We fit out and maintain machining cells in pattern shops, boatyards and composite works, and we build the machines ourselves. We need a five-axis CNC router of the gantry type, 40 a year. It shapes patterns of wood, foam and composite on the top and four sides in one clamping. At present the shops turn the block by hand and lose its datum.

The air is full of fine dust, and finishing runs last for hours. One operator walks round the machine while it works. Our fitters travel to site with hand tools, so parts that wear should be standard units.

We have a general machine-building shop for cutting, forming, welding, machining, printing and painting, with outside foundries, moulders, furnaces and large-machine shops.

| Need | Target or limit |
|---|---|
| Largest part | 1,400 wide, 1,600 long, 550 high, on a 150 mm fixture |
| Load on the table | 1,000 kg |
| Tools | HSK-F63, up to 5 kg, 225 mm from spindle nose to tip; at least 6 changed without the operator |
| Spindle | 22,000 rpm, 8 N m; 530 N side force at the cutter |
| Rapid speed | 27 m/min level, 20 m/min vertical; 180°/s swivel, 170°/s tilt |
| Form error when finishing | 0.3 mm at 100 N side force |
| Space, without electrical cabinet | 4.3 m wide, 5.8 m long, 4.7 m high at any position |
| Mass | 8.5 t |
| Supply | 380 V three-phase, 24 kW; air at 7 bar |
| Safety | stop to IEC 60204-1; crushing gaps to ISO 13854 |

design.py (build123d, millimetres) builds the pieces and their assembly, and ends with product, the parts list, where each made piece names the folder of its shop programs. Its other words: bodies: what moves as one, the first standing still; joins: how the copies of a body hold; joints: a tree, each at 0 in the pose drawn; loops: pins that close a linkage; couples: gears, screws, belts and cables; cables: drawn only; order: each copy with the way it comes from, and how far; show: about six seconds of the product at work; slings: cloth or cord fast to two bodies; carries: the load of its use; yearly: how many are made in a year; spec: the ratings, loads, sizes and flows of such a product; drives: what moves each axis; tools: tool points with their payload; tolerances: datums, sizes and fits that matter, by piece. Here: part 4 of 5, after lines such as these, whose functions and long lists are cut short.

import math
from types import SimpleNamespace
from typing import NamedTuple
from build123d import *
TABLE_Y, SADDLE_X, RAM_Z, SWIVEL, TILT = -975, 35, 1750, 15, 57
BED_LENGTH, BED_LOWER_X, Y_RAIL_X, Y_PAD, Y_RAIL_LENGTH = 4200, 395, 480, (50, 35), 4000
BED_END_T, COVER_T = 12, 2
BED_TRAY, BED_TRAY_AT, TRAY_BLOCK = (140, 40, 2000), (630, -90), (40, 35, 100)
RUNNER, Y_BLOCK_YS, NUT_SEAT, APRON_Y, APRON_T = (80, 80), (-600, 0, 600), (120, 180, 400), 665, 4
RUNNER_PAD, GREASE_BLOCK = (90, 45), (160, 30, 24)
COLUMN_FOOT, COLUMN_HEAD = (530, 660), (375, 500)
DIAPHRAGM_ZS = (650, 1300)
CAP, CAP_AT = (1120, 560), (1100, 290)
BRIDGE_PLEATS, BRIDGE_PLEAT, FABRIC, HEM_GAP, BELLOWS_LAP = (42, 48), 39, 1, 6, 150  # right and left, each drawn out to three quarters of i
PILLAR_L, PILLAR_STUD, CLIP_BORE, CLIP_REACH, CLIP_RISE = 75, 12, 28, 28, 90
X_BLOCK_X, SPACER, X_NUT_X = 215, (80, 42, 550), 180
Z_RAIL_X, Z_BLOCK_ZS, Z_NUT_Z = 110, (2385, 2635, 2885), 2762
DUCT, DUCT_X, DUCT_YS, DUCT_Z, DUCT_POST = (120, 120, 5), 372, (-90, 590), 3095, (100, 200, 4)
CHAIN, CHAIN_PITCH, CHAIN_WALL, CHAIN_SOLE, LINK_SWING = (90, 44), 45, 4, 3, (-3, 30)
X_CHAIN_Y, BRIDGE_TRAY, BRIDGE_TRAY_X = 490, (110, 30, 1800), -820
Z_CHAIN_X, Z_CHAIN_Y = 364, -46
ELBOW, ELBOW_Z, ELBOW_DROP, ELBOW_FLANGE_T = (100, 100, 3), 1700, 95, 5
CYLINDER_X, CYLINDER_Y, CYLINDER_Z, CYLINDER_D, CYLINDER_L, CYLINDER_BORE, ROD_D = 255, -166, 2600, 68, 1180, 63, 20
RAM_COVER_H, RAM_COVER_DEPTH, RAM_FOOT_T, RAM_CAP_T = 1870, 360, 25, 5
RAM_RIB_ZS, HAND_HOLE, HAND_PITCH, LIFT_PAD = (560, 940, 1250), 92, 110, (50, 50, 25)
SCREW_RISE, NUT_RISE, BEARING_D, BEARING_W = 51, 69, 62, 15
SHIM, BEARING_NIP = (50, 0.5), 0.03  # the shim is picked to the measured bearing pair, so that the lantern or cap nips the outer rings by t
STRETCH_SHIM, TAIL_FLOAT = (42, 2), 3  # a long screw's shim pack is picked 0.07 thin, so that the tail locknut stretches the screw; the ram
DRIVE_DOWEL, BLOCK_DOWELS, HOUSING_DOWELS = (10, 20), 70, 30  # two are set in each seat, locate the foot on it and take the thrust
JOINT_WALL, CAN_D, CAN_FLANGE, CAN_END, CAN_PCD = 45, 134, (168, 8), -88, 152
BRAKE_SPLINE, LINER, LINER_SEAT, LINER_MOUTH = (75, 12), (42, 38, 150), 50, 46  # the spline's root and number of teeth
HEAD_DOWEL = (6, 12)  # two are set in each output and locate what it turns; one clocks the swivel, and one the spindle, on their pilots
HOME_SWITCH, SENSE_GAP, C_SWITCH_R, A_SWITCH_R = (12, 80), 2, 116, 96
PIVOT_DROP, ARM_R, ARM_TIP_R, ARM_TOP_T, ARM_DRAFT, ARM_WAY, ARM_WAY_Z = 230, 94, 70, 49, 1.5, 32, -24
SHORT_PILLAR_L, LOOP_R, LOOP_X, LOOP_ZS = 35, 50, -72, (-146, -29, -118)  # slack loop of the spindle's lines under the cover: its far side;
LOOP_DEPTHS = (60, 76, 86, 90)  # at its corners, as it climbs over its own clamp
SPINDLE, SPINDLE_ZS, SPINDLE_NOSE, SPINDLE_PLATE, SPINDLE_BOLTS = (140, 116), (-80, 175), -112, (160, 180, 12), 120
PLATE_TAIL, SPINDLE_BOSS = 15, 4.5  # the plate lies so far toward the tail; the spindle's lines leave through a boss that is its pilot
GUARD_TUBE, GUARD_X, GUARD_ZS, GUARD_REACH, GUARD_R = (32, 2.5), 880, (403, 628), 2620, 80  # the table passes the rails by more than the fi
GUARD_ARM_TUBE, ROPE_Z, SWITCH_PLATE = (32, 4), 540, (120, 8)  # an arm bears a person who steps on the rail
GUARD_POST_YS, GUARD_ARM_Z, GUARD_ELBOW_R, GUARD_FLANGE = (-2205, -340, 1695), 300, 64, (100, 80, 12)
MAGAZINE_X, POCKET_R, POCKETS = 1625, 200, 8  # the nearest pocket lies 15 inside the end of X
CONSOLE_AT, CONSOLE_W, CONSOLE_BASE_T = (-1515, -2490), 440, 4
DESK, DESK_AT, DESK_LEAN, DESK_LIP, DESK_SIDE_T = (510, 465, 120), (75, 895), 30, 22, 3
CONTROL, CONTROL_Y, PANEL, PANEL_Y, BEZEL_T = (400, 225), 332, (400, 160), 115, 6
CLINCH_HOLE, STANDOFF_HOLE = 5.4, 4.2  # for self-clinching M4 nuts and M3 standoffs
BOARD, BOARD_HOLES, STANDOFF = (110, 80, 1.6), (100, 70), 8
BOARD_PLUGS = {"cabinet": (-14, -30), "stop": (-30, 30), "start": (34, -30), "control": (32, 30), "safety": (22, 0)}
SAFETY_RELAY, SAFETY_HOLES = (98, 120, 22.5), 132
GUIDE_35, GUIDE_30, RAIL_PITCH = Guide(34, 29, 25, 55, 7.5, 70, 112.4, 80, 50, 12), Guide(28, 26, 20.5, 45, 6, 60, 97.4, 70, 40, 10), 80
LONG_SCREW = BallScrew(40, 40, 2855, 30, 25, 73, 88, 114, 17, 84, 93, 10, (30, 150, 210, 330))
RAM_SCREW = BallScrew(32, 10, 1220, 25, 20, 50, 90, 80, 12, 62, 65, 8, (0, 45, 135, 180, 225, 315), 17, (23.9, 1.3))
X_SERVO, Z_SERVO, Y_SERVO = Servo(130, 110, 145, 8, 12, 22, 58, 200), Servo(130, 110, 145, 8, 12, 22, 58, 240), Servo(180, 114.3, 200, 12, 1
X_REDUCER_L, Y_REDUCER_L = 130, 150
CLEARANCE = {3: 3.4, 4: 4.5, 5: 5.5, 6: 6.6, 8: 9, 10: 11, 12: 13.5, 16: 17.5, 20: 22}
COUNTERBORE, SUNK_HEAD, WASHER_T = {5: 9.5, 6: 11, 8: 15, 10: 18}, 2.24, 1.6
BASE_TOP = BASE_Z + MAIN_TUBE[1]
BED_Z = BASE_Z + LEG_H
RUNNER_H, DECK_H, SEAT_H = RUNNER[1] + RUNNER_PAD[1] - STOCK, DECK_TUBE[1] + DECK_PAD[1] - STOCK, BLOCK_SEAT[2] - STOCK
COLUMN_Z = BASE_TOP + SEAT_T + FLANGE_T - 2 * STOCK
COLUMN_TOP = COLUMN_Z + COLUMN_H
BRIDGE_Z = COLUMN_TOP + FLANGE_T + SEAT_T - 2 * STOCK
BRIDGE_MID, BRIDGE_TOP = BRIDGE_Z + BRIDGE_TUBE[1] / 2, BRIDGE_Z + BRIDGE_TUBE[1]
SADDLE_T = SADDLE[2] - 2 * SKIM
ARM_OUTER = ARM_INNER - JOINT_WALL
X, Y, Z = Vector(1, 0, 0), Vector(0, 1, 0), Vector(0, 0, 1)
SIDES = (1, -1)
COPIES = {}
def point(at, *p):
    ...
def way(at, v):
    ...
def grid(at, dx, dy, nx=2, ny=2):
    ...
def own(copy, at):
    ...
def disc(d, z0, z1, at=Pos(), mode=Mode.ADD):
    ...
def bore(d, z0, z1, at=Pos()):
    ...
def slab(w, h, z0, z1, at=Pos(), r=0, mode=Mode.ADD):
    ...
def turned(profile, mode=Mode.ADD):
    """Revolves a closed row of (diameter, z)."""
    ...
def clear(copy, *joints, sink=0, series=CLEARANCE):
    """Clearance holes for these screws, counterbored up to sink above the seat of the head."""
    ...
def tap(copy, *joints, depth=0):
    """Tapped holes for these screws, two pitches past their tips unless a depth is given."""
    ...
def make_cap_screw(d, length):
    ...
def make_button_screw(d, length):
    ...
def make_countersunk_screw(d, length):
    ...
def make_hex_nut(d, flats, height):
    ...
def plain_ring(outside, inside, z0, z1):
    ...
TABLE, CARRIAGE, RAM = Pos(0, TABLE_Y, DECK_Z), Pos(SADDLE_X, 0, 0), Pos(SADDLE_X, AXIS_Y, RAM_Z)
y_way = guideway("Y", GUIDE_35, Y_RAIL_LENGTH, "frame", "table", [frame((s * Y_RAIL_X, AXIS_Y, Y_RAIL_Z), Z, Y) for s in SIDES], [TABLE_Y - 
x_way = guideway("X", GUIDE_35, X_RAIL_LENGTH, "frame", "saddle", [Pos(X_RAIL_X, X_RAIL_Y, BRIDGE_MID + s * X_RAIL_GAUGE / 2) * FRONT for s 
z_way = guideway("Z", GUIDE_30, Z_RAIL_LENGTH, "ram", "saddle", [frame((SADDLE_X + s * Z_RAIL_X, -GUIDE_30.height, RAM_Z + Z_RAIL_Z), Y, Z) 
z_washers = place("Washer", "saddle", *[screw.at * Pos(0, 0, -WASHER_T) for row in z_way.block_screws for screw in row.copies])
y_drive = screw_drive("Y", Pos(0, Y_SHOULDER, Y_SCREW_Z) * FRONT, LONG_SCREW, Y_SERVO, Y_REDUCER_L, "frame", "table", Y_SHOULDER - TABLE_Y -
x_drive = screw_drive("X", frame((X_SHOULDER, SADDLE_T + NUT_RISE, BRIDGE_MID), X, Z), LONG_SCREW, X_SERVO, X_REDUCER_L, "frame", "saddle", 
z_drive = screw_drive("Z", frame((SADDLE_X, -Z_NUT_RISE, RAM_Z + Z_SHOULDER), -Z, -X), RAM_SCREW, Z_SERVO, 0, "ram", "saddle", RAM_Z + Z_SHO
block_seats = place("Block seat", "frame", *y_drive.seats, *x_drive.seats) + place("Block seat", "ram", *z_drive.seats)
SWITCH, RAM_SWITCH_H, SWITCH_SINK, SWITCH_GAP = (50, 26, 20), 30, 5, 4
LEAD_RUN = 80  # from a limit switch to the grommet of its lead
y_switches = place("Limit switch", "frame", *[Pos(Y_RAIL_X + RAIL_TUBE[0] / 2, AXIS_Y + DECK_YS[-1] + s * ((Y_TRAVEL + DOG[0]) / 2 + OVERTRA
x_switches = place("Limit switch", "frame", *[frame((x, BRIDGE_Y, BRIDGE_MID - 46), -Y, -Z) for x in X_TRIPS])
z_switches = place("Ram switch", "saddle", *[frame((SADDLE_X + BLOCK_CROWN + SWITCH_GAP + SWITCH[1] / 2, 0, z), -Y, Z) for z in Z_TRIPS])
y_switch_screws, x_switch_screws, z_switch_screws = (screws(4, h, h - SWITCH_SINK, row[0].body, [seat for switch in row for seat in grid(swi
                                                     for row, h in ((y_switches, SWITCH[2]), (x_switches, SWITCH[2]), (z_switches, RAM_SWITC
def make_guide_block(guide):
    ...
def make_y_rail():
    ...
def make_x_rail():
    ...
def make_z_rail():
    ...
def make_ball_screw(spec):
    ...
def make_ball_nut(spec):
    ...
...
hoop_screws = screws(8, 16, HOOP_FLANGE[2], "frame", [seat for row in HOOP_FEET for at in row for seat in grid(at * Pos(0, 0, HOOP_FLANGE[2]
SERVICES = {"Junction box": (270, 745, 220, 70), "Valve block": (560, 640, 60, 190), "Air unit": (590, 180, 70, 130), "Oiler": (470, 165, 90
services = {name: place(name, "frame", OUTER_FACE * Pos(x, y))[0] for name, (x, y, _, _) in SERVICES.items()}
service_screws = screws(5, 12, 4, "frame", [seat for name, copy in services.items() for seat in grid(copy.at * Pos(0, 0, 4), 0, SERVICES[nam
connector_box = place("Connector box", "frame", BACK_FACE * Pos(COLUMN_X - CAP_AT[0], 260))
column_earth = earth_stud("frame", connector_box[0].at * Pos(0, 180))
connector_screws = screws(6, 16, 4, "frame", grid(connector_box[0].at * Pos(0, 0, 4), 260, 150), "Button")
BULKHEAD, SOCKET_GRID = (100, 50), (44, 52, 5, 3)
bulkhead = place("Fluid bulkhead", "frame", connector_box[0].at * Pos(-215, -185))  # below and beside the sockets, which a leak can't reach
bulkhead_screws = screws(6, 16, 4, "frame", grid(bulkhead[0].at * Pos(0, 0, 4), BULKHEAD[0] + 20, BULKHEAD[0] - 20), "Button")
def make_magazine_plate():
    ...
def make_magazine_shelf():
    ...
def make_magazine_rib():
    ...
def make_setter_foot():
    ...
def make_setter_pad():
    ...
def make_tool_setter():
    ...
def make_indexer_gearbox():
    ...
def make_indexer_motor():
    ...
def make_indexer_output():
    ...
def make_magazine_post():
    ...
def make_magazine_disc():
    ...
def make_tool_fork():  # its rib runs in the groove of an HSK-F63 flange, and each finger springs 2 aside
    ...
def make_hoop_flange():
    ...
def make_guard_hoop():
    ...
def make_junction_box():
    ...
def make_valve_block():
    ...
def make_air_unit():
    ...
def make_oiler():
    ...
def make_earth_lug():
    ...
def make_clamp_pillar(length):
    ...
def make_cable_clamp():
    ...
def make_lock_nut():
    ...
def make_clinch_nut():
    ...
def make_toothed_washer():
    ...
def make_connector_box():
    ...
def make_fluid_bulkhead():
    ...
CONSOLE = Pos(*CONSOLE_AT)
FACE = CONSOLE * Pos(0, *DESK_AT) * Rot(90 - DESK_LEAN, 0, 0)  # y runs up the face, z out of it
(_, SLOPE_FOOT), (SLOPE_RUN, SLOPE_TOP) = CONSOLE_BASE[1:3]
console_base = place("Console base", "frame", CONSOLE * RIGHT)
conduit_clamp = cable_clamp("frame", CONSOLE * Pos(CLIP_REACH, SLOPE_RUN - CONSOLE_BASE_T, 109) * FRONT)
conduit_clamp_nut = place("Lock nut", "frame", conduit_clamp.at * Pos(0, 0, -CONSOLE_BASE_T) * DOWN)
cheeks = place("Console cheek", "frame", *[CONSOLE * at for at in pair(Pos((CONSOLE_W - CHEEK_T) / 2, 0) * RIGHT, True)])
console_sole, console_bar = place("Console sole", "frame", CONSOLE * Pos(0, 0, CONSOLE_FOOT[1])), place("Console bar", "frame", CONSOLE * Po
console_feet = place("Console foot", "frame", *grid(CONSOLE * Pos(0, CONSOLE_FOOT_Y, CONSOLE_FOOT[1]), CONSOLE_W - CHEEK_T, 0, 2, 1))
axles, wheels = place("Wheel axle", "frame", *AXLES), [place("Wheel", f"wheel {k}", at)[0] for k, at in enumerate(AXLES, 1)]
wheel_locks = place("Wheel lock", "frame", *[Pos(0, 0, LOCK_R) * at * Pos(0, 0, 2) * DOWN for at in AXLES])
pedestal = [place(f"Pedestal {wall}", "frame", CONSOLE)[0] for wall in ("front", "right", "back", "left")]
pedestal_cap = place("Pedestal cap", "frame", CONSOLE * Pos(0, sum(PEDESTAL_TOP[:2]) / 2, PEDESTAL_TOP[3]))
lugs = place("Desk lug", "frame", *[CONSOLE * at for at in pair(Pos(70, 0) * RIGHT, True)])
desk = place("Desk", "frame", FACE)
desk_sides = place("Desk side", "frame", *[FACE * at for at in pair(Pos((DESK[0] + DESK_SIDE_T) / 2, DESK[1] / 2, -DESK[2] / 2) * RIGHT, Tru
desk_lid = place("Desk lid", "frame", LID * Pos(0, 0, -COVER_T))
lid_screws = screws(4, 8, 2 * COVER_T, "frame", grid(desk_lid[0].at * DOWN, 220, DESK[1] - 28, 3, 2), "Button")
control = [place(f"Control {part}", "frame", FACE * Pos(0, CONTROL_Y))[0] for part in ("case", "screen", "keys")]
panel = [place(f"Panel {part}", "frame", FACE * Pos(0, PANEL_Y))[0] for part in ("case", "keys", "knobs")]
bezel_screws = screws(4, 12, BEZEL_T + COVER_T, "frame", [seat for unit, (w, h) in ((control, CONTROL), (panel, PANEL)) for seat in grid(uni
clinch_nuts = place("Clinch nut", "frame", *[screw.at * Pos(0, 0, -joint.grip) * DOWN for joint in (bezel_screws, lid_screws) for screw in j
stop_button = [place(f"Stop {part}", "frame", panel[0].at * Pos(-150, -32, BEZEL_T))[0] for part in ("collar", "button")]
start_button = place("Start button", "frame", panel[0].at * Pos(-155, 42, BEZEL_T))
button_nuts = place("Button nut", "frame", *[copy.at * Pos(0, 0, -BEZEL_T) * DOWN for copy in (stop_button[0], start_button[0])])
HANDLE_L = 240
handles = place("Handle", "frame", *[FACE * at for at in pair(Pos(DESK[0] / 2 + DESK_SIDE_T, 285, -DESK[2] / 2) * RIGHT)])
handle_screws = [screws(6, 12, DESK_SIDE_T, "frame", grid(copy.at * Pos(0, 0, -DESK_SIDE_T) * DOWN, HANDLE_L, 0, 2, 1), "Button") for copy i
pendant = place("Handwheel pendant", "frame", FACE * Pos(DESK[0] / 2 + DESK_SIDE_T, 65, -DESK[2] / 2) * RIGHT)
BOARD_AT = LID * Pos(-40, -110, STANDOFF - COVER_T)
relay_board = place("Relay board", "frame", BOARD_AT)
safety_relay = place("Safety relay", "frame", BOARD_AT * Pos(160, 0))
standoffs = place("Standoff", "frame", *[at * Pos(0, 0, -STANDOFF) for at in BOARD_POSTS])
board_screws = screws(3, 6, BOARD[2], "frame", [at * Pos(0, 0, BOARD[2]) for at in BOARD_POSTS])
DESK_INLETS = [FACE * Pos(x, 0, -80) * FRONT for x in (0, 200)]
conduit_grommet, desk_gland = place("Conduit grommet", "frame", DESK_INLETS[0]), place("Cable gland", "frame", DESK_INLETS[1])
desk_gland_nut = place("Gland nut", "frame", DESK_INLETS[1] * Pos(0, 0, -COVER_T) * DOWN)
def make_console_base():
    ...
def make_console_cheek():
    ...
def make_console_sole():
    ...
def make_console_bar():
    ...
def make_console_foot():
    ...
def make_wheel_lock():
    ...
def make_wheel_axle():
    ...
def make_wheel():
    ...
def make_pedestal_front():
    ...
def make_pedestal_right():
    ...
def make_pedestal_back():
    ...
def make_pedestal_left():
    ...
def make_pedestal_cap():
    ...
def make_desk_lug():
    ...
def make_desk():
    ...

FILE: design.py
def make_desk_side():
    with BuildPart() as piece:
        slab(DESK[1], DESK[2], -DESK_SIDE_T / 2, DESK_SIDE_T / 2, r=2 * COVER_T)
        clear(desk_sides[0], handle_screws[0])
    return piece.part


def make_desk_lid():
    with BuildPart() as piece:
        slab(DESK[0], DESK[1] - 8, 0, COVER_T, r=4)
        clear(desk_lid[0], lid_screws)
        bore(STANDOFF_HOLE, 0, COVER_T, [own(desk_lid[0], copy.at) for copy in standoffs])
    return piece.part


def make_control_case():
    with BuildPart() as piece:
        slab(*CONTROL, 0, BEZEL_T, r=6)
        slab(CONTROL[0] - 32, CONTROL[1] - 32, -60, 0, r=4)
        slab(22, 12, BEZEL_T, BEZEL_T + 2, grid(Pos(-65, -92), 29, 0, 8, 1))  # soft keys
        clear(control[0], bezel_screws)
    return piece.part


def make_control_screen():
    with BuildPart() as piece:
        slab(215, 165, BEZEL_T, BEZEL_T + 1, Pos(-65, 12))
    return piece.part


def make_control_keys():
    with BuildPart() as piece:
        slab(116, 196, BEZEL_T, BEZEL_T + 1, Pos(122, 0), r=3)
        slab(14, 15, BEZEL_T + 1, BEZEL_T + 3, grid(Pos(122, 0), 18, 21, 6, 9))
    return piece.part


def make_panel_case():
    with BuildPart() as piece:
        slab(*PANEL, 0, BEZEL_T, r=6)
        slab(270, PANEL[1] - 32, -30, 0, Pos(45, 0), r=4)
        bore(22.3, -BEZEL_T, 0, [own(panel[0], copy.at) for copy in (stop_button[0], start_button[0])])
        clear(panel[0], bezel_screws)
    return piece.part


def make_panel_keys():
    with BuildPart() as piece:
        slab(210, 136, BEZEL_T, BEZEL_T + 1, Pos(-8, 0), r=3)
        slab(15, 15, BEZEL_T + 1, BEZEL_T + 3, [at for field in grid(Pos(-8, 0), 106, 68) for at in grid(field, 19, 19, 5, 3)])
    return piece.part


def make_panel_knobs():
    with BuildPart() as piece:
        slab(80, 130, BEZEL_T, BEZEL_T + 1, Pos(143, 0), r=3)
        disc(24, BEZEL_T + 1, BEZEL_T + 16, grid(Pos(143, 0), 40, 44, 2, 3))
    return piece.part


def make_stop_collar():
    with BuildPart() as piece:
        turned([(0, -45), (22, -45), (22, 0), (60, 0), (60, 1.5), (29, 1.5), (29, 14), (0, 14)])
    return piece.part


def make_stop_button():
    with BuildPart() as piece:
        turned([(0, 14), (22, 14), (22, 20), (40, 22), (40, 30), (30, 35), (0, 36)])
    return piece.part


def make_start_button():
    with BuildPart() as piece:
        turned([(0, -45), (22, -45), (22, 0), (29, 0), (29, 10), (23, 10), (23, 12), (0, 12)])
    return piece.part


def make_handle():
    with BuildPart() as piece:
        with BuildLine():
            FilletPolyline((-HANDLE_L / 2, 0, 0), (-HANDLE_L / 2, 0, 62), (HANDLE_L / 2, 0, 62), (HANDLE_L / 2, 0, 0), radius=24)
        with BuildSketch(Pos(-HANDLE_L / 2, 0)):
            Circle(13)
        sweep()
        tap(handles[0], handle_screws[0])
    return piece.part


def make_handwheel_pendant():
    with BuildPart() as piece:
        slab(150, 75, 0, 40, r=14)
        disc(58, 40, 56, Pos(-32, 0))
        disc(18, 40, 54, grid(Pos(42, 0), 0, 36, 1, 2))
    return piece.part


def make_relay_board():
    with BuildPart() as piece:
        slab(BOARD[0], BOARD[1], 0, BOARD[2])
        bore(3.2, 0, BOARD[2], grid(Pos(), *BOARD_HOLES))
    return piece.part


def make_safety_relay():
    w, h, t = SAFETY_RELAY
    with BuildPart() as piece:
        slab(w, h, 0, t, r=2)
        slab(16, SAFETY_HOLES + 10, 0, BOARD[2], r=3)
        bore(CLEARANCE[3], 0, t, grid(Pos(), 0, SAFETY_HOLES, 1, 2))
    return piece.part

def copies(piece, part):
    return [copy.at * part for copy in COPIES[piece]]


if __name__ == "__main__":
    assembly = Compound(children=[
        *copies("Y rail", make_y_rail()),  # Y rail
        *copies("Y block", make_guide_block(GUIDE_35)),  # Y block
        *copies("X rail", make_x_rail()),  # X rail
        *copies("X block", make_guide_block(GUIDE_35)),  # X block
        *copies("Z rail", make_z_rail()),  # Z rail
        *copies("Z block", make_guide_block(GUIDE_30)),  # Z block
        *copies("Ball screw 40", make_ball_screw(LONG_SCREW)),  # Ball screw 40
        *copies("Ball nut 40", make_ball_nut(LONG_SCREW)),  # Ball nut 40
        *copies("Nut housing 40", make_nut_housing_40()),  # Nut housing 40
        *copies("Bearing block", make_bearing_block()),  # Bearing block
        *copies("Long buffer", make_buffer(y_drive)),  # Long buffer
        *copies("Thrust bearing 40 inner", make_inner_ring(LONG_SCREW, BEARING_W)),  # Thrust bearing 40 inner
        *copies("Thrust bearing 40 outer", make_outer_ring(BEARING_W)),  # Thrust bearing 40 outer
        *copies("Locknut 40", make_locknut(LONG_SCREW)),  # Locknut 40
        *copies("Stretch shim", plain_ring(STRETCH_SHIM[0], LONG_SCREW.journal + 0.1, 0, STRETCH_SHIM[1])),  # Stretch shim
        *copies("Bearing cap", make_bearing_cap()),  # Bearing cap
        *copies("Coupling 40", make_coupling(LONG_SCREW.end, LONG_SCREW.end)),  # Coupling 40
        *copies("Lantern", make_lantern()),  # Lantern
        *copies("Motor plate", make_motor_plate()),  # Motor plate
        *copies("Y reducer", make_reducer_case(Y_SERVO, Y_REDUCER_L)),  # Y reducer
        *copies("Y reducer carrier", make_reducer_carrier()),  # Y reducer carrier
        *copies("Y reducer sun", make_reducer_sun(Y_SERVO, Y_REDUCER_L)),  # Y reducer sun
        *copies("Y servo", make_servo_case(Y_SERVO)),  # Y servo
        *copies("Y servo rotor", make_servo_rotor(Y_SERVO)),  # Y servo rotor
        *copies("Short buffer", make_buffer(x_drive)),  # Short buffer
        *copies("Ram buffer", make_buffer(z_drive)),  # Ram buffer
        *copies("Bearing shim", plain_ring(BEARING_D - 0.2, SHIM[0], 0, SHIM[1])),  # Bearing shim
        *copies("Dowel 10x20", make_dowel(DRIVE_DOWEL)),  # Dowel 10x20
        *copies("Washer", plain_ring(16, 8.4, 0, WASHER_T)),  # Washer
        *copies("X reducer", make_reducer_case(X_SERVO, X_REDUCER_L)),  # X reducer
        *copies("X reducer carrier", make_reducer_carrier()),  # X reducer carrier
        *copies("X reducer sun", make_reducer_sun(X_SERVO, X_REDUCER_L)),  # X reducer sun
        *copies("X servo", make_servo_case(X_SERVO)),  # X servo
        *copies("X servo rotor", make_servo_rotor(X_SERVO)),  # X servo rotor
        *copies("Ball screw 32", make_ball_screw(RAM_SCREW)),  # Ball screw 32
        *copies("Ball nut 32", make_ball_nut(RAM_SCREW)),  # Ball nut 32
        *copies("Nut housing 32", make_nut_housing_32()),  # Nut housing 32
        *copies("Thrust bearing 32 inner", make_inner_ring(RAM_SCREW, BEARING_W)),  # Thrust bearing 32 inner
        *copies("Tail bearing 32 inner", make_inner_ring(RAM_SCREW, RAM_SCREW.tail_w)),  # Tail bearing 32 inner
        *copies("Thrust bearing 32 outer", make_outer_ring(BEARING_W)),  # Thrust bearing 32 outer
        *copies("Tail bearing 32 outer", make_outer_ring(RAM_SCREW.tail_w)),  # Tail bearing 32 outer
        *copies("Locknut 32", make_locknut(RAM_SCREW)),  # Locknut 32
        *copies("Circlip 32", make_circlip(RAM_SCREW)),  # Circlip 32
        *copies("Coupling 32", make_coupling(RAM_SCREW.end, Z_SERVO.shaft)),  # Coupling 32
        *copies("Z servo", make_servo_case(Z_SERVO)),  # Z servo
        *copies("Z servo rotor", make_servo_rotor(Z_SERVO)),  # Z servo rotor
        *copies("Block seat", make_block_seat()),  # Block seat
        *copies("Limit switch", make_limit_switch()),  # Limit switch
        *copies("Ram switch", make_ram_switch()),  # Ram switch
        *copies("Base tube", make_base_tube()),  # Base tube
        *copies("Base tie", make_base_tie()),  # Base tie
        *copies("Base end", make_base_end()),  # Base end
        *copies("Riser", make_riser()),  # Riser
        *copies("Leg", make_leg()),  # Leg
        *copies("Leg end", make_leg_end()),  # Leg end
        *copies("Brace", make_brace()),  # Brace
        *copies("Bed tube", make_bed_tube()),  # Bed tube
        *copies("Rail tube right", make_rail_tube_right()),  # Rail tube right
        *copies("Rail tube left", make_rail_tube_left()),  # Rail tube left
        *copies("Bed tie", make_bed_tie()),  # Bed tie
        *copies("Y pad", make_y_pad()),  # Y pad
        *copies("Bed end", make_bed_end()),  # Bed end
        *copies("Nose hood", make_nose_hood()),  # Nose hood
        *copies("Nose face", make_nose_face()),  # Nose face
        *copies("Foot pad", make_foot_pad()),  # Foot pad
        *copies("Foot gusset", make_foot_gusset()),  # Foot gusset
        *copies("Levelling foot", make_levelling_foot()),  # Levelling foot
        *copies("Foot nut", make_foot_nut()),  # Foot nut
        *copies("Tray block", make_tray_block()),  # Tray block
        *copies("Bed tray", make_bed_tray()),  # Bed tray
        *copies("Deck side", make_deck_side()),  # Deck side
        *copies("Deck end", make_deck_end()),  # Deck end
        *copies("Deck joist", make_deck_joist()),  # Deck joist
        *copies("Skirt side", make_skirt_side()),  # Skirt side
        *copies("Skirt end", make_skirt_end()),  # Skirt end
        *copies("Runner", make_runner()),  # Runner
        *copies("Runner pad", make_runner_pad()),  # Runner pad
        *copies("Cross pad", make_cross_pad()),  # Cross pad
        *copies("Side pad", make_side_pad()),  # Side pad
        *copies("Grease distributor", make_grease_distributor()),  # Grease distributor
        *copies("Nut seat", make_nut_seat()),  # Nut seat
        *copies("Apron", make_apron()),  # Apron
        *copies("Switch dog", make_switch_dog()),  # Switch dog
        *copies("Corner block", make_corner_block()),  # Corner block
        *copies("Table top", make_table_top()),  # Table top
        *copies("Bed bellows front", make_bed_bellows(BED_BELLOWS[0])),  # Bed bellows front
        *copies("Bed bellows rear", make_bed_bellows(BED_BELLOWS[1])),  # Bed bellows rear
        *copies("Column seat", make_column_seat()),  # Column seat
        *copies("Column foot", make_column_foot()),  # Column foot
        *copies("Column front right", make_column_front_right()),  # Column front right
        *copies("Column front left", make_column_front_left()),  # Column front left
        *copies("Column inner", make_column_inner()),  # Column inner
        *copies("Column outer right", make_column_outer_right()),  # Column outer right
        *copies("Column outer left", make_column_outer_left()),  # Column outer left
        *copies("Column back right", make_column_back_right()),  # Column back right
        *copies("Column back left", make_column_back_left()),  # Column back left
        *copies("Lower diaphragm", make_lower_diaphragm()),  # Lower diaphragm
        *copies("Upper diaphragm", make_upper_diaphragm()),  # Upper diaphragm
        *copies("Column cap", make_column_cap()),  # Column cap
        *copies("Inner knee", make_inner_knee()),  # Inner knee
        *copies("Outer knee", make_outer_knee()),  # Outer knee
        *copies("Dowel", make_dowel(DOWEL)),  # Dowel
        *copies("Bridge tube", make_bridge_tube()),  # Bridge tube
        *copies("Grommet", make_grommet()),  # Grommet
        *copies("Trunk grommet", make_trunk_grommet()),  # Trunk grommet
        *copies("Bridge rib", make_bridge_rib()),  # Bridge rib
        *copies("End rib", make_end_rib()),  # End rib
        *copies("Bridge seat", make_bridge_seat()),  # Bridge seat
        *copies("X pad", make_x_pad()),  # X pad
        *copies("End cover", make_end_cover()),  # End cover
        *copies("Bellows strip", make_bellows_strip()),  # Bellows strip
        *copies("Bridge bellows right", make_bridge_bellows(BRIDGE_BELLOWS[0], BRIDGE_PLEATS[0])),  # Bridge bellows right
        *copies("Bridge bellows left", make_bridge_bellows(BRIDGE_BELLOWS[1], BRIDGE_PLEATS[1])),  # Bridge bellows left
        *copies("Work lamp body", make_work_lamp_body()),  # Work lamp body
        *copies("Work lamp tube", make_work_lamp_tube()),  # Work lamp tube
        *copies("Lead grommet", make_lead_grommet()),  # Lead grommet
        *copies("Bridge tray", make_bridge_tray()),  # Bridge tray
        *copies("Chain foot", make_chain_foot()),  # Chain foot
        *copies("Chain link", make_chain_link()),  # Chain link
        *copies("Chain eye bracket", make_chain_eye_bracket()),  # Chain eye bracket
        *copies("Chain pin bracket", make_chain_pin_bracket()),  # Chain pin bracket
        *copies("Saddle", make_saddle()),  # Saddle
        *copies("Saddle spacer", make_saddle_spacer()),  # Saddle spacer
        *copies("Dowel 8x20", make_dowel(DATUM_PIN)),  # Dowel 8x20
        *copies("Bellows plate", make_bellows_plate()),  # Bellows plate
        *copies("Chain plate", make_chain_plate()),  # Chain plate
        *copies("Duct post", make_duct_post()),  # Duct post
        *copies("Duct", make_duct()),  # Duct
        *copies("Short grommet", make_short_grommet()),  # Short grommet
        *copies("Duct plug", make_duct_plug()),  # Duct plug
        *copies("Oil manifold", make_oil_manifold()),  # Oil manifold
        *copies("Bracket back", make_bracket_back()),  # Bracket back
        *copies("Bracket shelf", make_bracket_shelf()),  # Bracket shelf
        *copies("Bracket gusset", make_bracket_gusset()),  # Bracket gusset
        *copies("Balance cylinder", make_balance_cylinder()),  # Balance cylinder
        *copies("Cylinder nut", make_hex_nut(32, 41, 10)),  # Cylinder nut
        *copies("Piston rod", make_piston_rod()),  # Piston rod
        *copies("Rod end", make_rod_end()),  # Rod end
        *copies("Rod nut", make_hex_nut(16, 24, 8)),  # Rod nut
        *copies("Lift sleeve", make_lift_sleeve()),  # Lift sleeve
        *copies("Lift pad", make_lift_pad()),  # Lift pad
        *copies("Ram tube", make_ram_tube()),  # Ram tube
        *copies("Ram rib", make_ram_rib()),  # Ram rib
        *copies("Ram foot", make_ram_foot()),  # Ram foot
        *copies("Ram cap", make_ram_cap()),  # Ram cap
        *copies("Z pad", make_z_pad()),  # Z pad
        *copies("Ram cover", make_ram_cover()),  # Ram cover
        *copies("Ram cover side", make_ram_cover_side()),  # Ram cover side
        *copies("Ram hatch", make_ram_hatch()),  # Ram hatch
        *copies("Earth lug", make_earth_lug()),  # Earth lug
        *copies("Toothed washer", make_toothed_washer()),  # Toothed washer
        *copies("Elbow flange", make_elbow_flange()),  # Elbow flange
        *copies("Elbow arm", make_elbow_arm()),  # Elbow arm
        *copies("Elbow drop", make_elbow_drop()),  # Elbow drop
        *copies("Elbow mouth", make_elbow_mouth()),  # Elbow mouth
        *copies("Cable gland", make_cable_gland()),  # Cable gland
        *copies("Gland nut", make_hex_nut(20, 24, 5)),  # Gland nut
        *copies("Wave housing", make_wave_housing()),  # Wave housing
        *copies("Wave output", make_wave_output()),  # Wave output
        *copies("Wave generator", make_wave_generator()),  # Wave generator
        *copies("Rotor hub", make_rotor_hub()),  # Rotor hub
        *copies("Motor rotor", make_motor_rotor()),  # Motor rotor
        *copies("Motor can", make_motor_can()),  # Motor can
        *copies("Motor stator", make_motor_stator()),  # Motor stator
        *copies("Motor windings", make_motor_windings()),  # Motor windings
        *copies("Brake", make_brake()),  # Brake
        *copies("Brake disc", make_brake_disc()),  # Brake disc
        *copies("Brake hub", make_brake_hub()),  # Brake hub
        *copies("Dowel 6x12", make_dowel(HEAD_DOWEL)),  # Dowel 6x12
        *copies("Encoder ring", make_encoder_ring()),  # Encoder ring
        *copies("Encoder reader", make_encoder_reader()),  # Encoder reader
        *copies("Cable liner", make_cable_liner()),  # Cable liner
        *copies("Swivel flange", make_swivel_flange()),  # Swivel flange
        *copies("Type plate", make_type_plate()),  # Type plate
        *copies("Home switch", make_home_switch()),  # Home switch
        *copies("Switch nut", make_hex_nut(HOME_SWITCH[0], 17, 4)),  # Switch nut
        *copies("Tilt stop", make_tilt_stop()),  # Tilt stop
        *copies("Head arm", make_head_arm()),  # Head arm
        *copies("Arm cover", make_arm_cover()),  # Arm cover
        *copies("Clamp pillar", make_clamp_pillar(PILLAR_L)),  # Clamp pillar
        *copies("Short pillar", make_clamp_pillar(SHORT_PILLAR_L)),  # Short pillar
        *copies("Cable clamp", make_cable_clamp()),  # Cable clamp
        *copies("Spindle plate", make_spindle_plate()),  # Spindle plate
        *copies("Stop pin", make_dowel(DRIVE_DOWEL)),  # Stop pin
        *copies("Spindle housing", make_spindle_housing()),  # Spindle housing
        *copies("Spindle nose", make_spindle_nose()),  # Spindle nose
        *copies("Spindle stator", plain_ring(100, 57, -35, 95)),  # Spindle stator
        *copies("Spindle front bearings", plain_ring(68, 45.06, SPINDLE_NOSE + 10, SPINDLE_NOSE + 42)),  # Spindle front bearings
        *copies("Spindle rear bearing", plain_ring(62, 35.06, 100, 114)),  # Spindle rear bearing
        *copies("Spindle piston", plain_ring(70, 10, 132, 150)),  # Spindle piston
        *copies("Spindle shaft", make_spindle_shaft()),  # Spindle shaft
        *copies("Spindle drawbar", make_spindle_drawbar()),  # Spindle drawbar
        *copies("Spindle springs", plain_ring(28, 12.2, 0, 100)),  # Spindle springs
        *copies("Tool holder", make_tool_holder()),  # Tool holder
        *copies("Cutter", make_cutter()),  # Cutter
        *copies("Guard hairpin", make_guard_hairpin()),  # Guard hairpin
        *copies("Guard post", make_guard_post()),  # Guard post
        *copies("Guard arm", make_guard_arm()),  # Guard arm
        *copies("Guard flange", make_guard_flange()),  # Guard flange
        *copies("Rope eye", make_rope_eye()),  # Rope eye
        *copies("Switch plate", make_switch_plate()),  # Switch plate
        *copies("Lock nut", make_lock_nut()),  # Lock nut
        *copies("Rope switch", make_rope_switch()),  # Rope switch
        *copies("Magazine plate", make_magazine_plate()),  # Magazine plate
        *copies("Magazine shelf", make_magazine_shelf()),  # Magazine shelf
        *copies("Magazine rib", make_magazine_rib()),  # Magazine rib
        *copies("Setter pad", make_setter_pad()),  # Setter pad
        *copies("Setter foot", make_setter_foot()),  # Setter foot
        *copies("Tool setter", make_tool_setter()),  # Tool setter
        *copies("Indexer gearbox", make_indexer_gearbox()),  # Indexer gearbox
        *copies("Indexer motor", make_indexer_motor()),  # Indexer motor
        *copies("Indexer output", make_indexer_output()),  # Indexer output
        *copies("Magazine post", make_magazine_post()),  # Magazine post
        *copies("Magazine disc", make_magazine_disc()),  # Magazine disc
        *copies("Tool fork", make_tool_fork()),  # Tool fork
        *copies("Hoop flange", make_hoop_flange()),  # Hoop flange
        *copies("Guard hoop", make_guard_hoop()),  # Guard hoop
        *copies("Junction box", make_junction_box()),  # Junction box
        *copies("Valve block", make_valve_block()),  # Valve block
        *copies("Air unit", make_air_unit()),  # Air unit
        *copies("Oiler", make_oiler()),  # Oiler
        *copies("Connector box", make_connector_box()),  # Connector box
        *copies("Fluid bulkhead", make_fluid_bulkhead()),  # Fluid bulkhead
        *copies("Console base", make_console_base()),  # Console base
        *copies("Console cheek", make_console_cheek()),  # Console cheek
        *copies("Console sole", make_console_sole()),  # Console sole
        *copies("Console bar", make_console_bar()),  # Console bar
        *copies("Console foot", make_console_foot()),  # Console foot
        *copies("Wheel lock", make_wheel_lock()),  # Wheel lock
        *copies("Wheel axle", make_wheel_axle()),  # Wheel axle
        *copies("Wheel", make_wheel()),  # Wheel
        *copies("Pedestal front", make_pedestal_front()),  # Pedestal front
        *copies("Pedestal right", make_pedestal_right()),  # Pedestal right
        *copies("Pedestal back", make_pedestal_back()),  # Pedestal back
        *copies("Pedestal left", make_pedestal_left()),  # Pedestal left
        *copies("Pedestal cap", make_pedestal_cap()),  # Pedestal cap
        *copies("Desk lug", make_desk_lug()),  # Desk lug
        *copies("Desk", make_desk()),  # Desk
        *copies("Desk side", make_desk_side()),  # Desk side
        *copies("Desk lid", make_desk_lid()),  # Desk lid
        *copies("Control case", make_control_case()),  # Control case
        *copies("Control screen", make_control_screen()),  # Control screen
        *copies("Control keys", make_control_keys()),  # Control keys
        *copies("Panel case", make_panel_case()),  # Panel case
        *copies("Panel keys", make_panel_keys()),  # Panel keys
        *copies("Panel knobs", make_panel_knobs()),  # Panel knobs
        *copies("Clinch nut", make_clinch_nut()),  # Clinch nut
        *copies("Stop collar", make_stop_collar()),  # Stop collar
        *copies("Stop button", make_stop_button()),  # Stop button
        *copies("Start button", make_start_button()),  # Start button
        *copies("Button nut", make_hex_nut(22, 27, 6)),  # Button nut
        *copies("Handle", make_handle()),  # Handle
        *copies("Handwheel pendant", make_handwheel_pendant()),  # Handwheel pendant
        *copies("Relay board", make_relay_board()),  # Relay board
        *copies("Safety relay", make_safety_relay()),  # Safety relay
        *copies("Standoff", plain_ring(STANDOFF_HOLE, 3, 0, STANDOFF)),  # Standoff
        *copies("Conduit grommet", make_conduit_grommet()),  # Conduit grommet
        *copies("Cap screw M8x30", make_cap_screw(8, 30)),  # Cap screw M8x30
        *copies("Cap screw M8x90", make_cap_screw(8, 90)),  # Cap screw M8x90
        *copies("Cap screw M8x50", make_cap_screw(8, 50)),  # Cap screw M8x50
        *copies("Cap screw M10x35", make_cap_screw(10, 35)),  # Cap screw M10x35
        *copies("Cap screw M10x120", make_cap_screw(10, 120)),  # Cap screw M10x120
        *copies("Cap screw M10x55", make_cap_screw(10, 55)),  # Cap screw M10x55
        *copies("Cap screw M8x40", make_cap_screw(8, 40)),  # Cap screw M8x40
        *copies("Cap screw M8x130", make_cap_screw(8, 130)),  # Cap screw M8x130
        *copies("Cap screw M8x25", make_cap_screw(8, 25)),  # Cap screw M8x25
        *copies("Cap screw M12x40", make_cap_screw(12, 40)),  # Cap screw M12x40
        *copies("Countersunk screw M10x55", make_countersunk_screw(10, 55)),  # Countersunk screw M10x55
        *copies("Cap screw M4x20", make_cap_screw(4, 20)),  # Cap screw M4x20
        *copies("Cap screw M4x30", make_cap_screw(4, 30)),  # Cap screw M4x30
        *copies("Button screw M5x12", make_button_screw(5, 12)),  # Button screw M5x12
        *copies("Button screw M6x12", make_button_screw(6, 12)),  # Button screw M6x12
        *copies("Cap screw M6x55", make_cap_screw(6, 55)),  # Cap screw M6x55
        *copies("Cap screw M6x40", make_cap_screw(6, 40)),  # Cap screw M6x40
        *copies("Cap screw M6x30", make_cap_screw(6, 30)),  # Cap screw M6x30
        *copies("Cap screw M20x45", make_cap_screw(20, 45)),  # Cap screw M20x45
        *copies("Cap screw M16x45", make_cap_screw(16, 45)),  # Cap screw M16x45
        *copies("Button screw M6x16", make_button_screw(6, 16)),  # Button screw M6x16
        *copies("Button screw M5x16", make_button_screw(5, 16)),  # Button screw M5x16
        *copies("Cap screw M10x25", make_cap_screw(10, 25)),  # Cap screw M10x25
        *copies("Cap screw M5x30", make_cap_screw(5, 30)),  # Cap screw M5x30
        *copies("Button screw M5x10", make_button_screw(5, 10)),  # Button screw M5x10
        *copies("Cap screw M10x30", make_cap_screw(10, 30)),  # Cap screw M10x30
        *copies("Cap screw M16x150", make_cap_screw(16, 150)),  # Cap screw M16x150
        *copies("Cap screw M8x12", make_cap_screw(8, 12)),  # Cap screw M8x12
        *copies("Cap screw M6x25", make_cap_screw(6, 25)),  # Cap screw M6x25
        *copies("Cap screw M4x10", make_cap_screw(4, 10)),  # Cap screw M4x10
        *copies("Cap screw M5x20", make_cap_screw(5, 20)),  # Cap screw M5x20
        *copies("Cap screw M3x16", make_cap_screw(3, 16)),  # Cap screw M3x16
        *copies("Cap screw M5x80", make_cap_screw(5, 80)),  # Cap screw M5x80
        *copies("Cap screw M6x12", make_cap_screw(6, 12)),  # Cap screw M6x12
        *copies("Cap screw M8x120", make_cap_screw(8, 120)),  # Cap screw M8x120
        *copies("Cap screw M12x35", make_cap_screw(12, 35)),  # Cap screw M12x35
        *copies("Cap screw M6x20", make_cap_screw(6, 20)),  # Cap screw M6x20
        *copies("Cap screw M6x45", make_cap_screw(6, 45)),  # Cap screw M6x45
        *copies("Cap screw M8x16", make_cap_screw(8, 16)),  # Cap screw M8x16
        *copies("Button screw M4x8", make_button_screw(4, 8)),  # Button screw M4x8
        *copies("Button screw M4x12", make_button_screw(4, 12)),  # Button screw M4x12
        *copies("Cap screw M3x6", make_cap_screw(3, 6)),  # Cap screw M3x6
    ])


# ---------------------------------------------------------------- cables and hoses
def run(body, radius, *corners):
    """Points and headings along a row of corners, each rounded to the radius."""
    corners = [Vector(corner) for corner in corners]
    legs = [(b - a).normalized() for a, b in zip(corners, corners[1:])]
    points = [(corners[0], legs[0])]
    for corner, a, b in zip(corners[1:], legs, legs[1:]):
        half = math.radians(a.get_angle(b)) / 2
        setback = radius * max(math.tan(half), 0.3)
        crown = [(corner + (b - a).normalized() * radius * (1 / math.cos(half) - 1), (a + b).normalized())] if half > 0.4 else []
        points += [(corner - a * setback, a), *crown, (corner + b * setback, b)]
    return [[body, *each] for each in points + [(corners[-1], legs[-1])]]


def through_chain(chain):
    return [[link.body, point(link.at, 2 * CHAIN_PITCH / 3, 0), way(link.at, X)] for link in chain.row[:-1]]


def loom(trunk, *lines):
    """Lines along a trunk: (diameter, finish, place in the bundle and, if it goes there, in the head), then how far on each leaves it and its own corners."""
    cables, across = [], [Plane(origin=(0, 0, 0), z_dir=trunk[0][2]).x_dir]
    for (_, _, a), (_, _, b) in zip(trunk, trunk[1:]):
        across.append(across[-1] - (a + b) * (across[-1].dot(b) / (1 + a.dot(b))))
    roll = next((side.get_signed_angle(-Y, heading) for (body, _, heading), side in zip(trunk, across) if "chain" in body), 0)  # the tiers lie flat in the chains
    across = [side.rotate(Axis((0, 0, 0), heading), roll) for (_, _, heading), side in zip(trunk, across)]
    for d, finish, lane, *branch in lines:
        lanes = [lane[-2:] if body in ("arm", "spindle") else lane[:2] for body, _, _ in trunk]
        through = [[body, p + side * u + heading.cross(side) * v, heading] for (body, p, heading), side, (u, v) in zip(trunk, across, lanes)]
        if branch:
            body, p, heading = through[-1]
            through += run(body, BEND * d, p, p + heading * branch[0], *branch[1:])[1:]
        cables.append({"d": d, "finish": finish, "through": through})
    return cables


def up_column(trunk, *lines):
    """A loom whose cables start at the connector box, and whose hoses start at the bulkhead."""
    return [loom((from_bulkhead if line[1] in FLUIDS else from_sockets) + trunk, line)[0] for line in lines]


def lead(d, finish, *corners, radius=0):
    return {"d": d, "finish": finish, "through": run("frame", radius or BEND * d, *corners)}


def on(at, *corners):
    return [point(at, *corner) for corner in corners]


def plugs(unit, servo, out):
    """The last leg to a servo's power plug and to its encoder plug."""
    return [on(unit.servo[0].at, (out, 0, z - servo.length), (servo.square / 2 + reach, 0, z - servo.length)) for z, reach in ((70, 25), (20, 10))]


def joint_lines(joint, places, ways):
    """Motor, brake and encoder lines of a head joint. A way says how far on a line leaves the trunk, how far from the axis it comes in, and from how far behind its end."""
    ends = [(8, 0, 55, CAN_END + 6.5), (4, 58, 33.5, CAN_END - 13), (4, READER_R, 17.5, BRAKE_BACK - 5)]
    return [(d, SHEATH, at, ahead, *on(joint.at, *[(x, out, z - above)] * bool(above), (x, out, z), (x, y, z))) for at, (d, x, y, z), (ahead, out, above) in zip(places, ends, ways)]


def slack_loop():
    """The spindle's lines under the arm's cover: aside to their clamp, then free through one whole turn, and over the A motor into its liner."""
    cover, (bottom, top, end), liner = arm_cover[0].at, LOOP_ZS, -PIVOT_DROP - LINER_SHIFT
    x, _, depth = clamp = own(arm_cover[0], arm_clamp.ring).position
    turn = [(*corner, rise) for corner, rise in zip(((LOOP_X, bottom), (LOOP_X, top), (x, top), (x, end)), LOOP_DEPTHS)]
    held = run("arm", HEAD_R, *on(cover, (0, ARM_WAY_Z - 2, 0), (0, ARM_WAY_Z - 2, depth / 2), (x, ARM_WAY_Z - 11, depth), clamp))
    free = run("arm", LOOP_R, *on(cover, clamp, (x, bottom, depth), *turn, (0, liner, LOOP_DEPTHS[-1]), (0, liner, 30)))
    return held[1:] + free[1:]


BEND, TRUNK_R, HEAD_R, LINER_SHIFT = 3.6, 48, 38, 5  # bends in diameters; radii of the bundle; its shift in a liner, to the outside of the bend
SHEATH, GREY_SHEATH, GREEN_SHEATH, HOSE = "black rubber", "#8b9198 plastic", "#2f8a4a plastic", "#2a62c9 plastic"
EARTH, OIL_TUBE = "green-yellow plastic", "#d8d2b8 plastic"
FLUIDS, POWER, SIGNAL = (HOSE, OIL_TUBE), 13, -13  # the hoses lie in the middle tier of a chain, between these two
SOCKETS, DUCT_AXIS, DUCT_LEVEL = connector_box[0].at, SADDLE_X + DUCT_X, x_chain.mouth.position.Z
RISER_FOOT, OUTLET_Y, OUTLET_Z = SOCKETS.position.Z - 30, DUCT_OUTLET.position.Y, DUCT_OUTLET.position.Z
TRAY_X, TRAY_Z, UNDER_BED, CROSS_Y, CROSS_Z = BED_TRAY_AT[0], BASE_TOP + TRAY_BLOCK[1] + 16, BED_Z - 35, 850, 300

from_sockets = run("frame", TRUNK_R, SOCKETS.position, (*CAP_AT, RISER_FOOT), (*CAP_AT, COLUMN_Z + DIAPHRAGM_ZS[0]))
from_bulkhead = run("frame", TRUNK_R, *on(bulkhead[0].at, (0, 0, 0), (0, 0, -80)), (*CAP_AT, RISER_FOOT - 100), from_sockets[-1][1])
to_duct = (run("frame", TRUNK_R, (*CAP_AT, COLUMN_TOP), (*CAP_AT, BRIDGE_MID), (CHAIN_FEED_X, X_CHAIN_Y, BRIDGE_MID), (CHAIN_FEED_X, X_CHAIN_Y, X_ANCHOR[2] + 50), (40, *X_ANCHOR[1:]), (-10, *X_ANCHOR[1:]))
           + through_chain(x_chain) + run("saddle", TRUNK_R, point(x_chain.mouth, 0, 0, 20), (DUCT_AXIS, X_CHAIN_Y, DUCT_LEVEL), (DUCT_AXIS, OUTLET_Y + 200, DUCT_LEVEL)))
to_elbow = (to_duct + run("saddle", TRUNK_R, (DUCT_MOUTH.position.X, OUTLET_Y, DUCT_LEVEL), (DUCT_MOUTH.position.X, Z_CHAIN_Y, DUCT_LEVEL), DUCT_MOUTH.position)
            + through_chain(z_chain) + run("ram", TRUNK_R, *on(z_chain.mouth, (0, 0, 20), (0, 0, -20))))
to_ram = to_elbow + run("ram", TRUNK_R, to_elbow[-1][1], point(z_chain.mouth, 0, 0, -ELBOW_DROP - ELBOW_FLANGE_T), point(ELBOW_ROOT, 0, 0, -110), *on(RAM, (0, 0, RAM_RIB_ZS[2] + 100), (0, 0, 600)))[1:]
to_cover = to_ram + run("arm", HEAD_R, *on(ARM, (0, LINER_SHIFT, LINER[2]), (0, LINER_SHIFT, ARM_WAY_Z - 2), (0, ARM_OUTER, ARM_WAY_Z - 2)))

to_spindle = to_cover + slack_loop() + [["spindle", point(PIVOT, 0, -SPINDLE[1] / 2 - SPINDLE_BOSS), way(PIVOT, Y)]]
to_ram_top = to_elbow + [["ram", ELBOW_OUTLET.position, Z]]
to_saddle = to_duct + run("saddle", TRUNK_R, to_duct[-1][1], (DUCT_AXIS, OUTLET_Y + 160, DUCT_LEVEL), (DUCT_AXIS, OUTLET_Y, OUTLET_Z), point(DUCT_OUTLET, 0, 0, 10))[1:]
to_bridge = run("frame", TRUNK_R, *on(SOCKETS, (-45, 0, 0), (-45, 0, -80)), *[(CAP_AT[0], X_CABLE_Y, z) for z in (RISER_FOOT + 60, BRIDGE_Z + 100)])


def to_tray(x, shift):
    return run("frame", TRUNK_R, *on(SOCKETS, (x, -85, 40), (x, -190, 40)), (CAP_AT[0] - x, CROSS_Y + shift, CROSS_Z), (TRAY_X + 100, CROSS_Y + shift, CROSS_Z))


def by_x_switch(switch):
    hole = point(switch.at, LEAD_RUN, 0)
    return [(hole.X, X_CABLE_Y, hole.Z), *on(switch.at, (LEAD_RUN, 0, 14), (SWITCH[0] / 2, 0, 14))]


def by_cylinder(cylinder):
    x, y = cylinder.at.position.X, CYLINDER_Y + 105
    return [abs(x - to_saddle[-1][1].X), (x, y, OUTLET_Z), *on(cylinder.at, (0, 105, 25), (0, 55, 25))]


def oil_lines():
    """From the manifold to the six Z blocks, the four X blocks and both nuts, clear of what the screw drives sweep."""
    y, z = SADDLE_T + OIL_BLOCK[2] / 2, oil_manifold[0].at.position.Z
    top, under, over, gap = z + OIL_BLOCK[1] / 2, z - OIL_BLOCK[1] / 2, z + 45, SADDLE_T + SPACER[1] + 12
    z_nut_y, x_nut = z_drive.at.position.Y, (X_NUT_X - LONG_SCREW.flange_t / 2, x_drive.at.position.Y)
    upper, lower = (rail_.at.position.Z for rail_ in x_way.rails)
    nipple, cheek, cap = X_BLOCK_X - GUIDE_35.length / 2, Z_RAIL_X + GUIDE_30.width / 2 - 1, (GUIDE_30.length + GUIDE_30.steel) / 4

    def down(x):
        return [(x, y, under), (x, y, under - 20), (x, gap, under - 90)]
    ways = [[(s * (96 + 12 * k), y, top), (s * (96 + 12 * k), y, over), *[(s * x, -8 - 8 * k, h) for x, h in ((cheek + 16, over), (cheek + 16, level + cap), (cheek, level + cap))]] for s in SIDES for k, level in enumerate(Z_BLOCK_ZS)]
    ways += [[(-72, y, top), (-72, y, over), (-72, -12, over), *[(x, reach, Z_NUT_Z + RAM_SCREW.flange_t / 2) for x, reach in ((-72, -12), (-72, z_nut_y), (-RAM_SCREW.flange_d / 2, z_nut_y))]]]
    ways += [[*down(s * 132), (s * 132, gap, upper), (s * nipple, gap, upper)] for s in SIDES]
    ways += [[*down(120), (120, gap, upper - 50), (*x_nut, upper - 110), (*x_nut, BRIDGE_MID + LONG_SCREW.flange_d / 2)]]
    ways += [[*down(x), (x, gap, upper - 70), *[(x + 150, SADDLE_T + 6, BRIDGE_MID + h) for h in (85, -85)], (s * 132, gap, lower + 70), (s * 132, gap, lower), (s * nipple, gap, lower)] for s, x in zip(SIDES, (108, 96))]
    return [{"d": 4, "finish": OIL_TUBE, "through": run("saddle", BEND * 4, *on(CARRIAGE, *corners))} for corners in ways]


def grease_lines():
    """From the distributor to the six Y blocks and the nut: they cross over the rails, and are clipped to the runners and a joist."""
    x, y, z = own(nut_seat[0], grease_block[0].at * Pos(0, 0, GREASE_BLOCK[2])).position
    low, inboard = -RUNNER_H - 12, Y_RAIL_X - 80
    _, nut_y, nut_z = own(nut_seat[0], y_drive.nut[0].at * Pos(0, 0, -LONG_SCREW.flange_t / 2)).position

    def down(k):
        lane = y + 16 * (k - 3)
        return lane, [(x, lane, z), (x - 30, lane, z), (Y_RAIL_X + 110, lane, low)]
    lane, start = down(4)
    ways = [start + [(100, lane, low), (100, nut_y, low), (100, nut_y, nut_z), (LONG_SCREW.flange_d / 2, nut_y, nut_z)]]
    for s, outlets in zip(SIDES, ((0, 5, 6), (1, 2, 3))):
        for step, (k, block_y) in enumerate(zip(outlets, Y_BLOCK_YS)):
            lane, corners = down(k)
            rail_x, end = s * Y_RAIL_X, block_y + math.copysign(GUIDE_35.length / 2, lane - block_y)
            if s < 0:
                corners += [(inboard, lane, low), (inboard, lane, -3), (-inboard + 30, lane, -3), (-inboard + 30, lane, low)]
            if step:
                beside = rail_x + RUNNER_PAD[0] / 2 + 6 * step
                corners += [(beside, lane, low), (beside, end - 40, low), (rail_x, end - 40, low)]
            else:
                corners += [(rail_x, lane, low)]
            ways.append(corners + [(rail_x, end, low)])
    return [{"d": 4, "finish": OIL_TUBE, "through": run("table", BEND * 4, *on(TABLE, *corners))} for corners in ways]


def round_column(d, finish, name, ports, inlet):
    """From a unit on the column's side, round its back, into the bulkhead or the connector box."""
    at, side, out = (bulkhead[0].at, BULKHEAD[0] / 2, 105) if finish in FLUIDS else (SOCKETS, 115, 220)
    return lead(d, finish, *on(services[name].at, *ports, (COLUMN_FOOT[1] + 40 - SERVICES[name][0], *ports[-1][1:])), *on(at, (-out, *inlet), (-side, *inlet)))


def by_board(plug):
    return on(BOARD_AT * Pos(*BOARD_PLUGS[plug]), (0, 0, 50), (0, 0, BOARD[2] + 10))


CONDUIT_R, FLOOR_Z, CLIP_Y = 85, 13, SLOPE_RUN - CONSOLE_BASE_T - CLIP_RISE
CONDUIT = [*on(SOCKETS, (70, -85, 40), (70, -200, 40)), (TRAY_X + 20, 790, CROSS_Z - 15), (TRAY_X + 20, 450, TRAY_Z), (TRAY_X + 20, -800, TRAY_Z), (TRAY_X - 10, -1190, TRAY_Z), (200, -1300, UNDER_BED), (-250, -1560, FLOOR_Z), (-850, -1555, FLOOR_Z), (-1280, -1500, FLOOR_Z),
           *on(CONSOLE, (0, 760, FLOOR_Z), (0, CLIP_Y, FLOOR_Z), (0, CLIP_Y, 305), (0, 155, 760)), point(FACE, 0, -6, -80)]
X_WAY = [(X_CABLE_HOLE[0], y, X_CABLE_HOLE[1]) for y in (X_CABLE_Y, x_drive.at.position.Y)]
ROPE_LEAD = (-GUARD_X - 25, GUARD_POST_YS[-1] + 35)
Z_SWITCH_X, REAR_Y, FRONT_Y = z_switches[0].at.position.X + 9, y_switches[0].at.position.Y, y_switches[1].at.position.Y
x_plugs, y_plugs, z_plugs = plugs(x_drive, X_SERVO, 150), plugs(y_drive, Y_SERVO, 220), plugs(z_drive, Z_SERVO, 170)

# Supply rails, all from the cabinet, which is left out:
#   380 V three-phase and neutral, 40 A breaker: six servo drives and the spindle inverter, with braking resistors, behind two contactors in series;
#     the C, A and magazine drives take 220 V from a phase and neutral; each motor and each encoder has its own socket in the connector box
#   protective earth: a wire each to the spindle and to the studs on the right column, in the ram and on the head's arm, and a core of each power cable to its motor
#   24 V, 10 A, from the cabinet's supply: brakes, switches, valves, oiler, work lamp, and behind a 4 A fuse the relay board, safety relay and control
#   5 V, 0.3 A, from each drive for its encoder, with a 3.6 V cell that keeps the count of turns, and from the control for the handwheel
#   air, 7 bar: bulkhead, 12 mm hose, air unit at 6 bar; from there to the valve block, and back through the bulkhead to a 10 mm hose for each
#     balance cylinder, which loses 0.4 bar at top speed; the valve block's two lines to the spindle go back through the bulkhead too
#   cooling water, 4 l/min, from the chiller;  oil from the oiler to the saddle's manifold;  grease from one nipple to the table's blocks and nut
# Loads, their drivers and their cables:
#   Y servo, 25 A peak: Y drive, 11 mm power and 8 mm encoder cable under the bed
#   X servo, 16 A peak: X drive, 11 and 8 mm cables through the right column and the bridge
#   Z servo, 16 A peak, and its brake, 0.8 A: Z drive and its brake output, 11 and 8 mm cables through both chains
#   C and A motors, 9 A peak, brakes, 0.5 A, encoders, and home and limit switches: C and A drives, one 8 and three 4 mm cables each, down the ram
#   spindle, 20 A, and its tool and heat sensors: inverter and control inputs, 11 and 5 mm cables through both head joints, with two 8 mm water hoses,
#     a switched 6 mm air hose for the tool release, and a constant one at 4 bar that purges the nose and blows the taper clean at a tool change
#   magazine servo, 8 A peak, with brake: its drive, 10 mm grey power and 8 mm green encoder cable
#   six limit switches, the tool setter and the air unit's pressure switch: control inputs, 4 and 6 mm cables;  valves, oiler and work lamp: control outputs, 6 mm cables
# Stop circuit, category 1 to IEC 60204-1, by the relay board and a 10 mm cable in the floor conduit:
#   each of the safety relay's two inputs runs through a contact of the stop button and one of the rope switch
#   its instant contact makes all drives and the inverter brake at peak torque; its delayed contacts drop both contactors 5 s later, when the spindle stands
#   a drive without power shorts its motor, which brakes X and Y, and the spring brakes close
#   only a press and release of the start button, through the mirror contacts of both contactors, brings power back; resetting a stop device never does
# Air, water and oil run only in hoses and bought units. In a chain the lines lie side by side in three tiers, tied to both end brackets. The spindle's own
# leads are drawn bare through both liners, and like the head's other lines are coupled behind the ram's hatch; each is drawn unbroken
# From the arm's clamp to the spindle they lie untied in a slick braided sleeve, so that the whole slack loop takes the twist of A; the sleeve is left out
CABLES = [
    *up_column(to_spindle, (11, SHEATH, (6, POWER, -5, 5.5)), (8, HOSE, (15.5, 0, 8, -4)), (8, HOSE, (-15.5, 0, 4.5, 7.5)), (6, HOSE, (23.5, 0, 2.5, 0.5)), (6, HOSE, (-23.5, 0, 1, -6)),
               (5, SHEATH, (4, SIGNAL, 9.5, 3)), (4, EARTH, (23.5, POWER, -2.5, -2))),
    *up_column(to_cover, *joint_lines(a_joint, [(16.5, POWER, -6, -7), (9.5, SIGNAL, -11.5, 1), (14.5, SIGNAL, -11, -3)], [(36, 110, 0), (20, 60, -36), (20, 60, -48)]),
               (4, SHEATH, (19.5, SIGNAL, -0.5, -11.5), 24, *on(home_switches[1].at, (0, 0, HOME_SWITCH[1] + 19), (0, 0, HOME_SWITCH[1]))),
               (4, EARTH, (-29, 0, 4, -10.5), 20, *on(arm_earth.at, (0, -66, 5), (0, -36, 5)))),
    *up_column(to_ram, *joint_lines(c_joint, [(-16.5, POWER), (-9.5, SIGNAL), (-14.5, SIGNAL)], [(220, 110, 120)] * 3), (5, EARTH, (-24, POWER), 90, *on(ram_earth.at, (0, -70, 5), (0, -36, 5))),
               (4, SHEATH, (24.5, SIGNAL), 330, *on(home_switches[0].at, (0, 0, 2 * HOME_SWITCH[1]), (0, 0, HOME_SWITCH[1])))),
    *up_column(to_ram_top, (11, SHEATH, (-6, POWER), 50, *on(RAM, (150, -20, RAM_COVER_H + 25), (0, -20, RAM_COVER_H + 75)), *z_plugs[0]),
               (8, SHEATH, (-3, SIGNAL), 45, *on(gland[0].at, (0, 0, 70), (0, 0, -RAM_HALF - COVER_T)), *z_plugs[1])),
    *up_column(to_saddle, (10, HOSE, (5.5, 0), *by_cylinder(cylinders[0])), (10, HOSE, (-5.5, 0), *by_cylinder(cylinders[1])),
               (4, OIL_TUBE, (29, 0), 282, *on(oil_manifold[0].at, (-20, 90, OIL_BLOCK[2] / 2), (-20, OIL_BLOCK[1] / 2, OIL_BLOCK[2] / 2))),
               (4, SHEATH, (-19.5, SIGNAL), 230, (Z_SWITCH_X, -15, OUTLET_Z), (Z_SWITCH_X, -15, z_switches[0].at.position.Z + SWITCH[0] / 2)),
               (4, SHEATH, (-24.5, SIGNAL), 230, (Z_SWITCH_X, -50, OUTLET_Z), *[(Z_SWITCH_X, y, z_switches[1].at.position.Z) for y in (-50, -RAM_SWITCH_H)])),
    *oil_lines(), *grease_lines(),
    *loom(to_bridge, (11, SHEATH, (6, 0), 350, *[Vector(p) + Z * 6 for p in X_WAY], *x_plugs[0]), (8, SHEATH, (-6, 0), 340, *[Vector(p) - Z * 6 for p in X_WAY], *x_plugs[1]),
          *[(4, SHEATH, (0, 9 * s), 74, *by_x_switch(switch)) for switch, s in zip(x_switches, SIDES)],
          (6, SHEATH, (-8, 9), 30, *on(LAMP_FEED, (0, 0, -130), (0, 0, 36), (-40, 0, 36)))),
    *loom(to_tray(0, 50), *[(d, SHEATH, (u, 0), 100 + u, (TRAY_X - u, ends[0].Y, UNDER_BED), (ends[0].X, ends[0].Y, UNDER_BED), *ends) for d, u, ends in zip((11, 8), (6, -6), y_plugs)],
          (4, SHEATH, (0, 9), 80, (TRAY_X + 20, REAR_Y, UNDER_BED), *on(y_switches[0].at, (0, -200, 15), (0, -SWITCH[1] / 2, 15))),
          (4, SHEATH, (0, -9), 140, (TRAY_X - 40, 600, TRAY_Z), (TRAY_X - 40, FRONT_Y + 150, TRAY_Z), *on(y_switches[1].at, (0, -150, 15), (0, -SWITCH[1] / 2, 15))),
          (6, SHEATH, (-14, 0), 65, (TRAY_X + 35, ROPE_LEAD[1], UNDER_BED), (*ROPE_LEAD, UNDER_BED), (*ROPE_LEAD, GUARD_ZS[0]), *on(rope_switch[0].at, (0, ROPE_Z - GUARD_ZS[0], 21), (0, 24, 21)))),
    lead(25, GREY_SHEATH, *CONDUIT, *on(FACE, (0, 150, -45), (0, CONTROL_Y - CONTROL[1] / 2 + 16, -45)), radius=CONDUIT_R),
    *loom(run("frame", CONDUIT_R, *CONDUIT, point(FACE, 0, 30, -72)), (10, SHEATH, (0, 0), 32, *by_board("cabinet"))),
    lead(6, SHEATH, *on(safety_relay[0].at, (0, 0, SAFETY_RELAY[2]), (0, 0, 50)), *by_board("safety")),
    *[lead(5, SHEATH, *on(button.at, (0, 0, -45), (0, 0, -75)), *by_board(plug)) for button, plug in ((stop_button[0], "stop"), (start_button[0], "start"))],
    lead(6, SHEATH, *on(control[0].at, (-40, 16 - CONTROL[1] / 2, -50), (-40, -20 - CONTROL[1] / 2, -50)), *by_board("control")),
    *[lead(d, finish, *on(CAROUSEL, (0, y, -250), (0, y, -635)), (MAGAZINE_X - 100, 200 - y, 170), (MAGAZINE_X - 165, 720, 320 + y), *on(SOCKETS, (-220, y - 50, 40), (-115, y - 50, 40)), radius=60)
      for d, finish, y in ((10, GREY_SHEATH, 12), (8, GREEN_SHEATH, -12))],
    lead(6, GREY_SHEATH, *on(setter[0].at, (0, 14, 20), (0, 110, 20), (230, 190, 10), (290, 215, -170), (390, 215, -170), (370, 215, 70)), *on(services["Junction box"].at, (-70, -130, 22), (-70, -35, 22)), radius=45),
    round_column(6, SHEATH, "Valve block", [(30, 20, 12)], (40, 40)), *[round_column(6, HOSE, "Valve block", [(30, y, 12)], (38, z)) for y, z in ((-20, 40), (-60, 25))],
    *[round_column(12, HOSE, "Air unit", [(30, y, 40)], (y - 45, 35)) for y in (37, 13)], round_column(4, SHEATH, "Air unit", [(30, 25, 60)], (0, 40)),
    *[round_column(d, finish, "Oiler", [(0, 35, z), (0, 120, z)], (20, 40)) for d, finish, z in ((6, SHEATH, 22), (4, OIL_TUBE, 40))],
    round_column(6, SHEATH, "Junction box", [(70, -35, 22), (70, -300, 22)], (55, 40)),
    lead(8, HOSE, *on(services["Air unit"].at, (0, 64, 44), (0, 120, 60), (0, 280, 60)), *on(services["Valve block"].at, (22, -140, 14), (22, -95, 14))),
    lead(7, SHEATH, *on(pendant[0].at, (-75, 0, 20), (-160, 0, 20)), *on(CONSOLE, (150, 180, 130), (130, 290, 130)), *on(DESK_INLETS[1], (0, 0, 90), (0, 0, -60)), *on(control[0].at, (150, -160, -45), (150, 16 - CONTROL[1] / 2, -45)), radius=40),
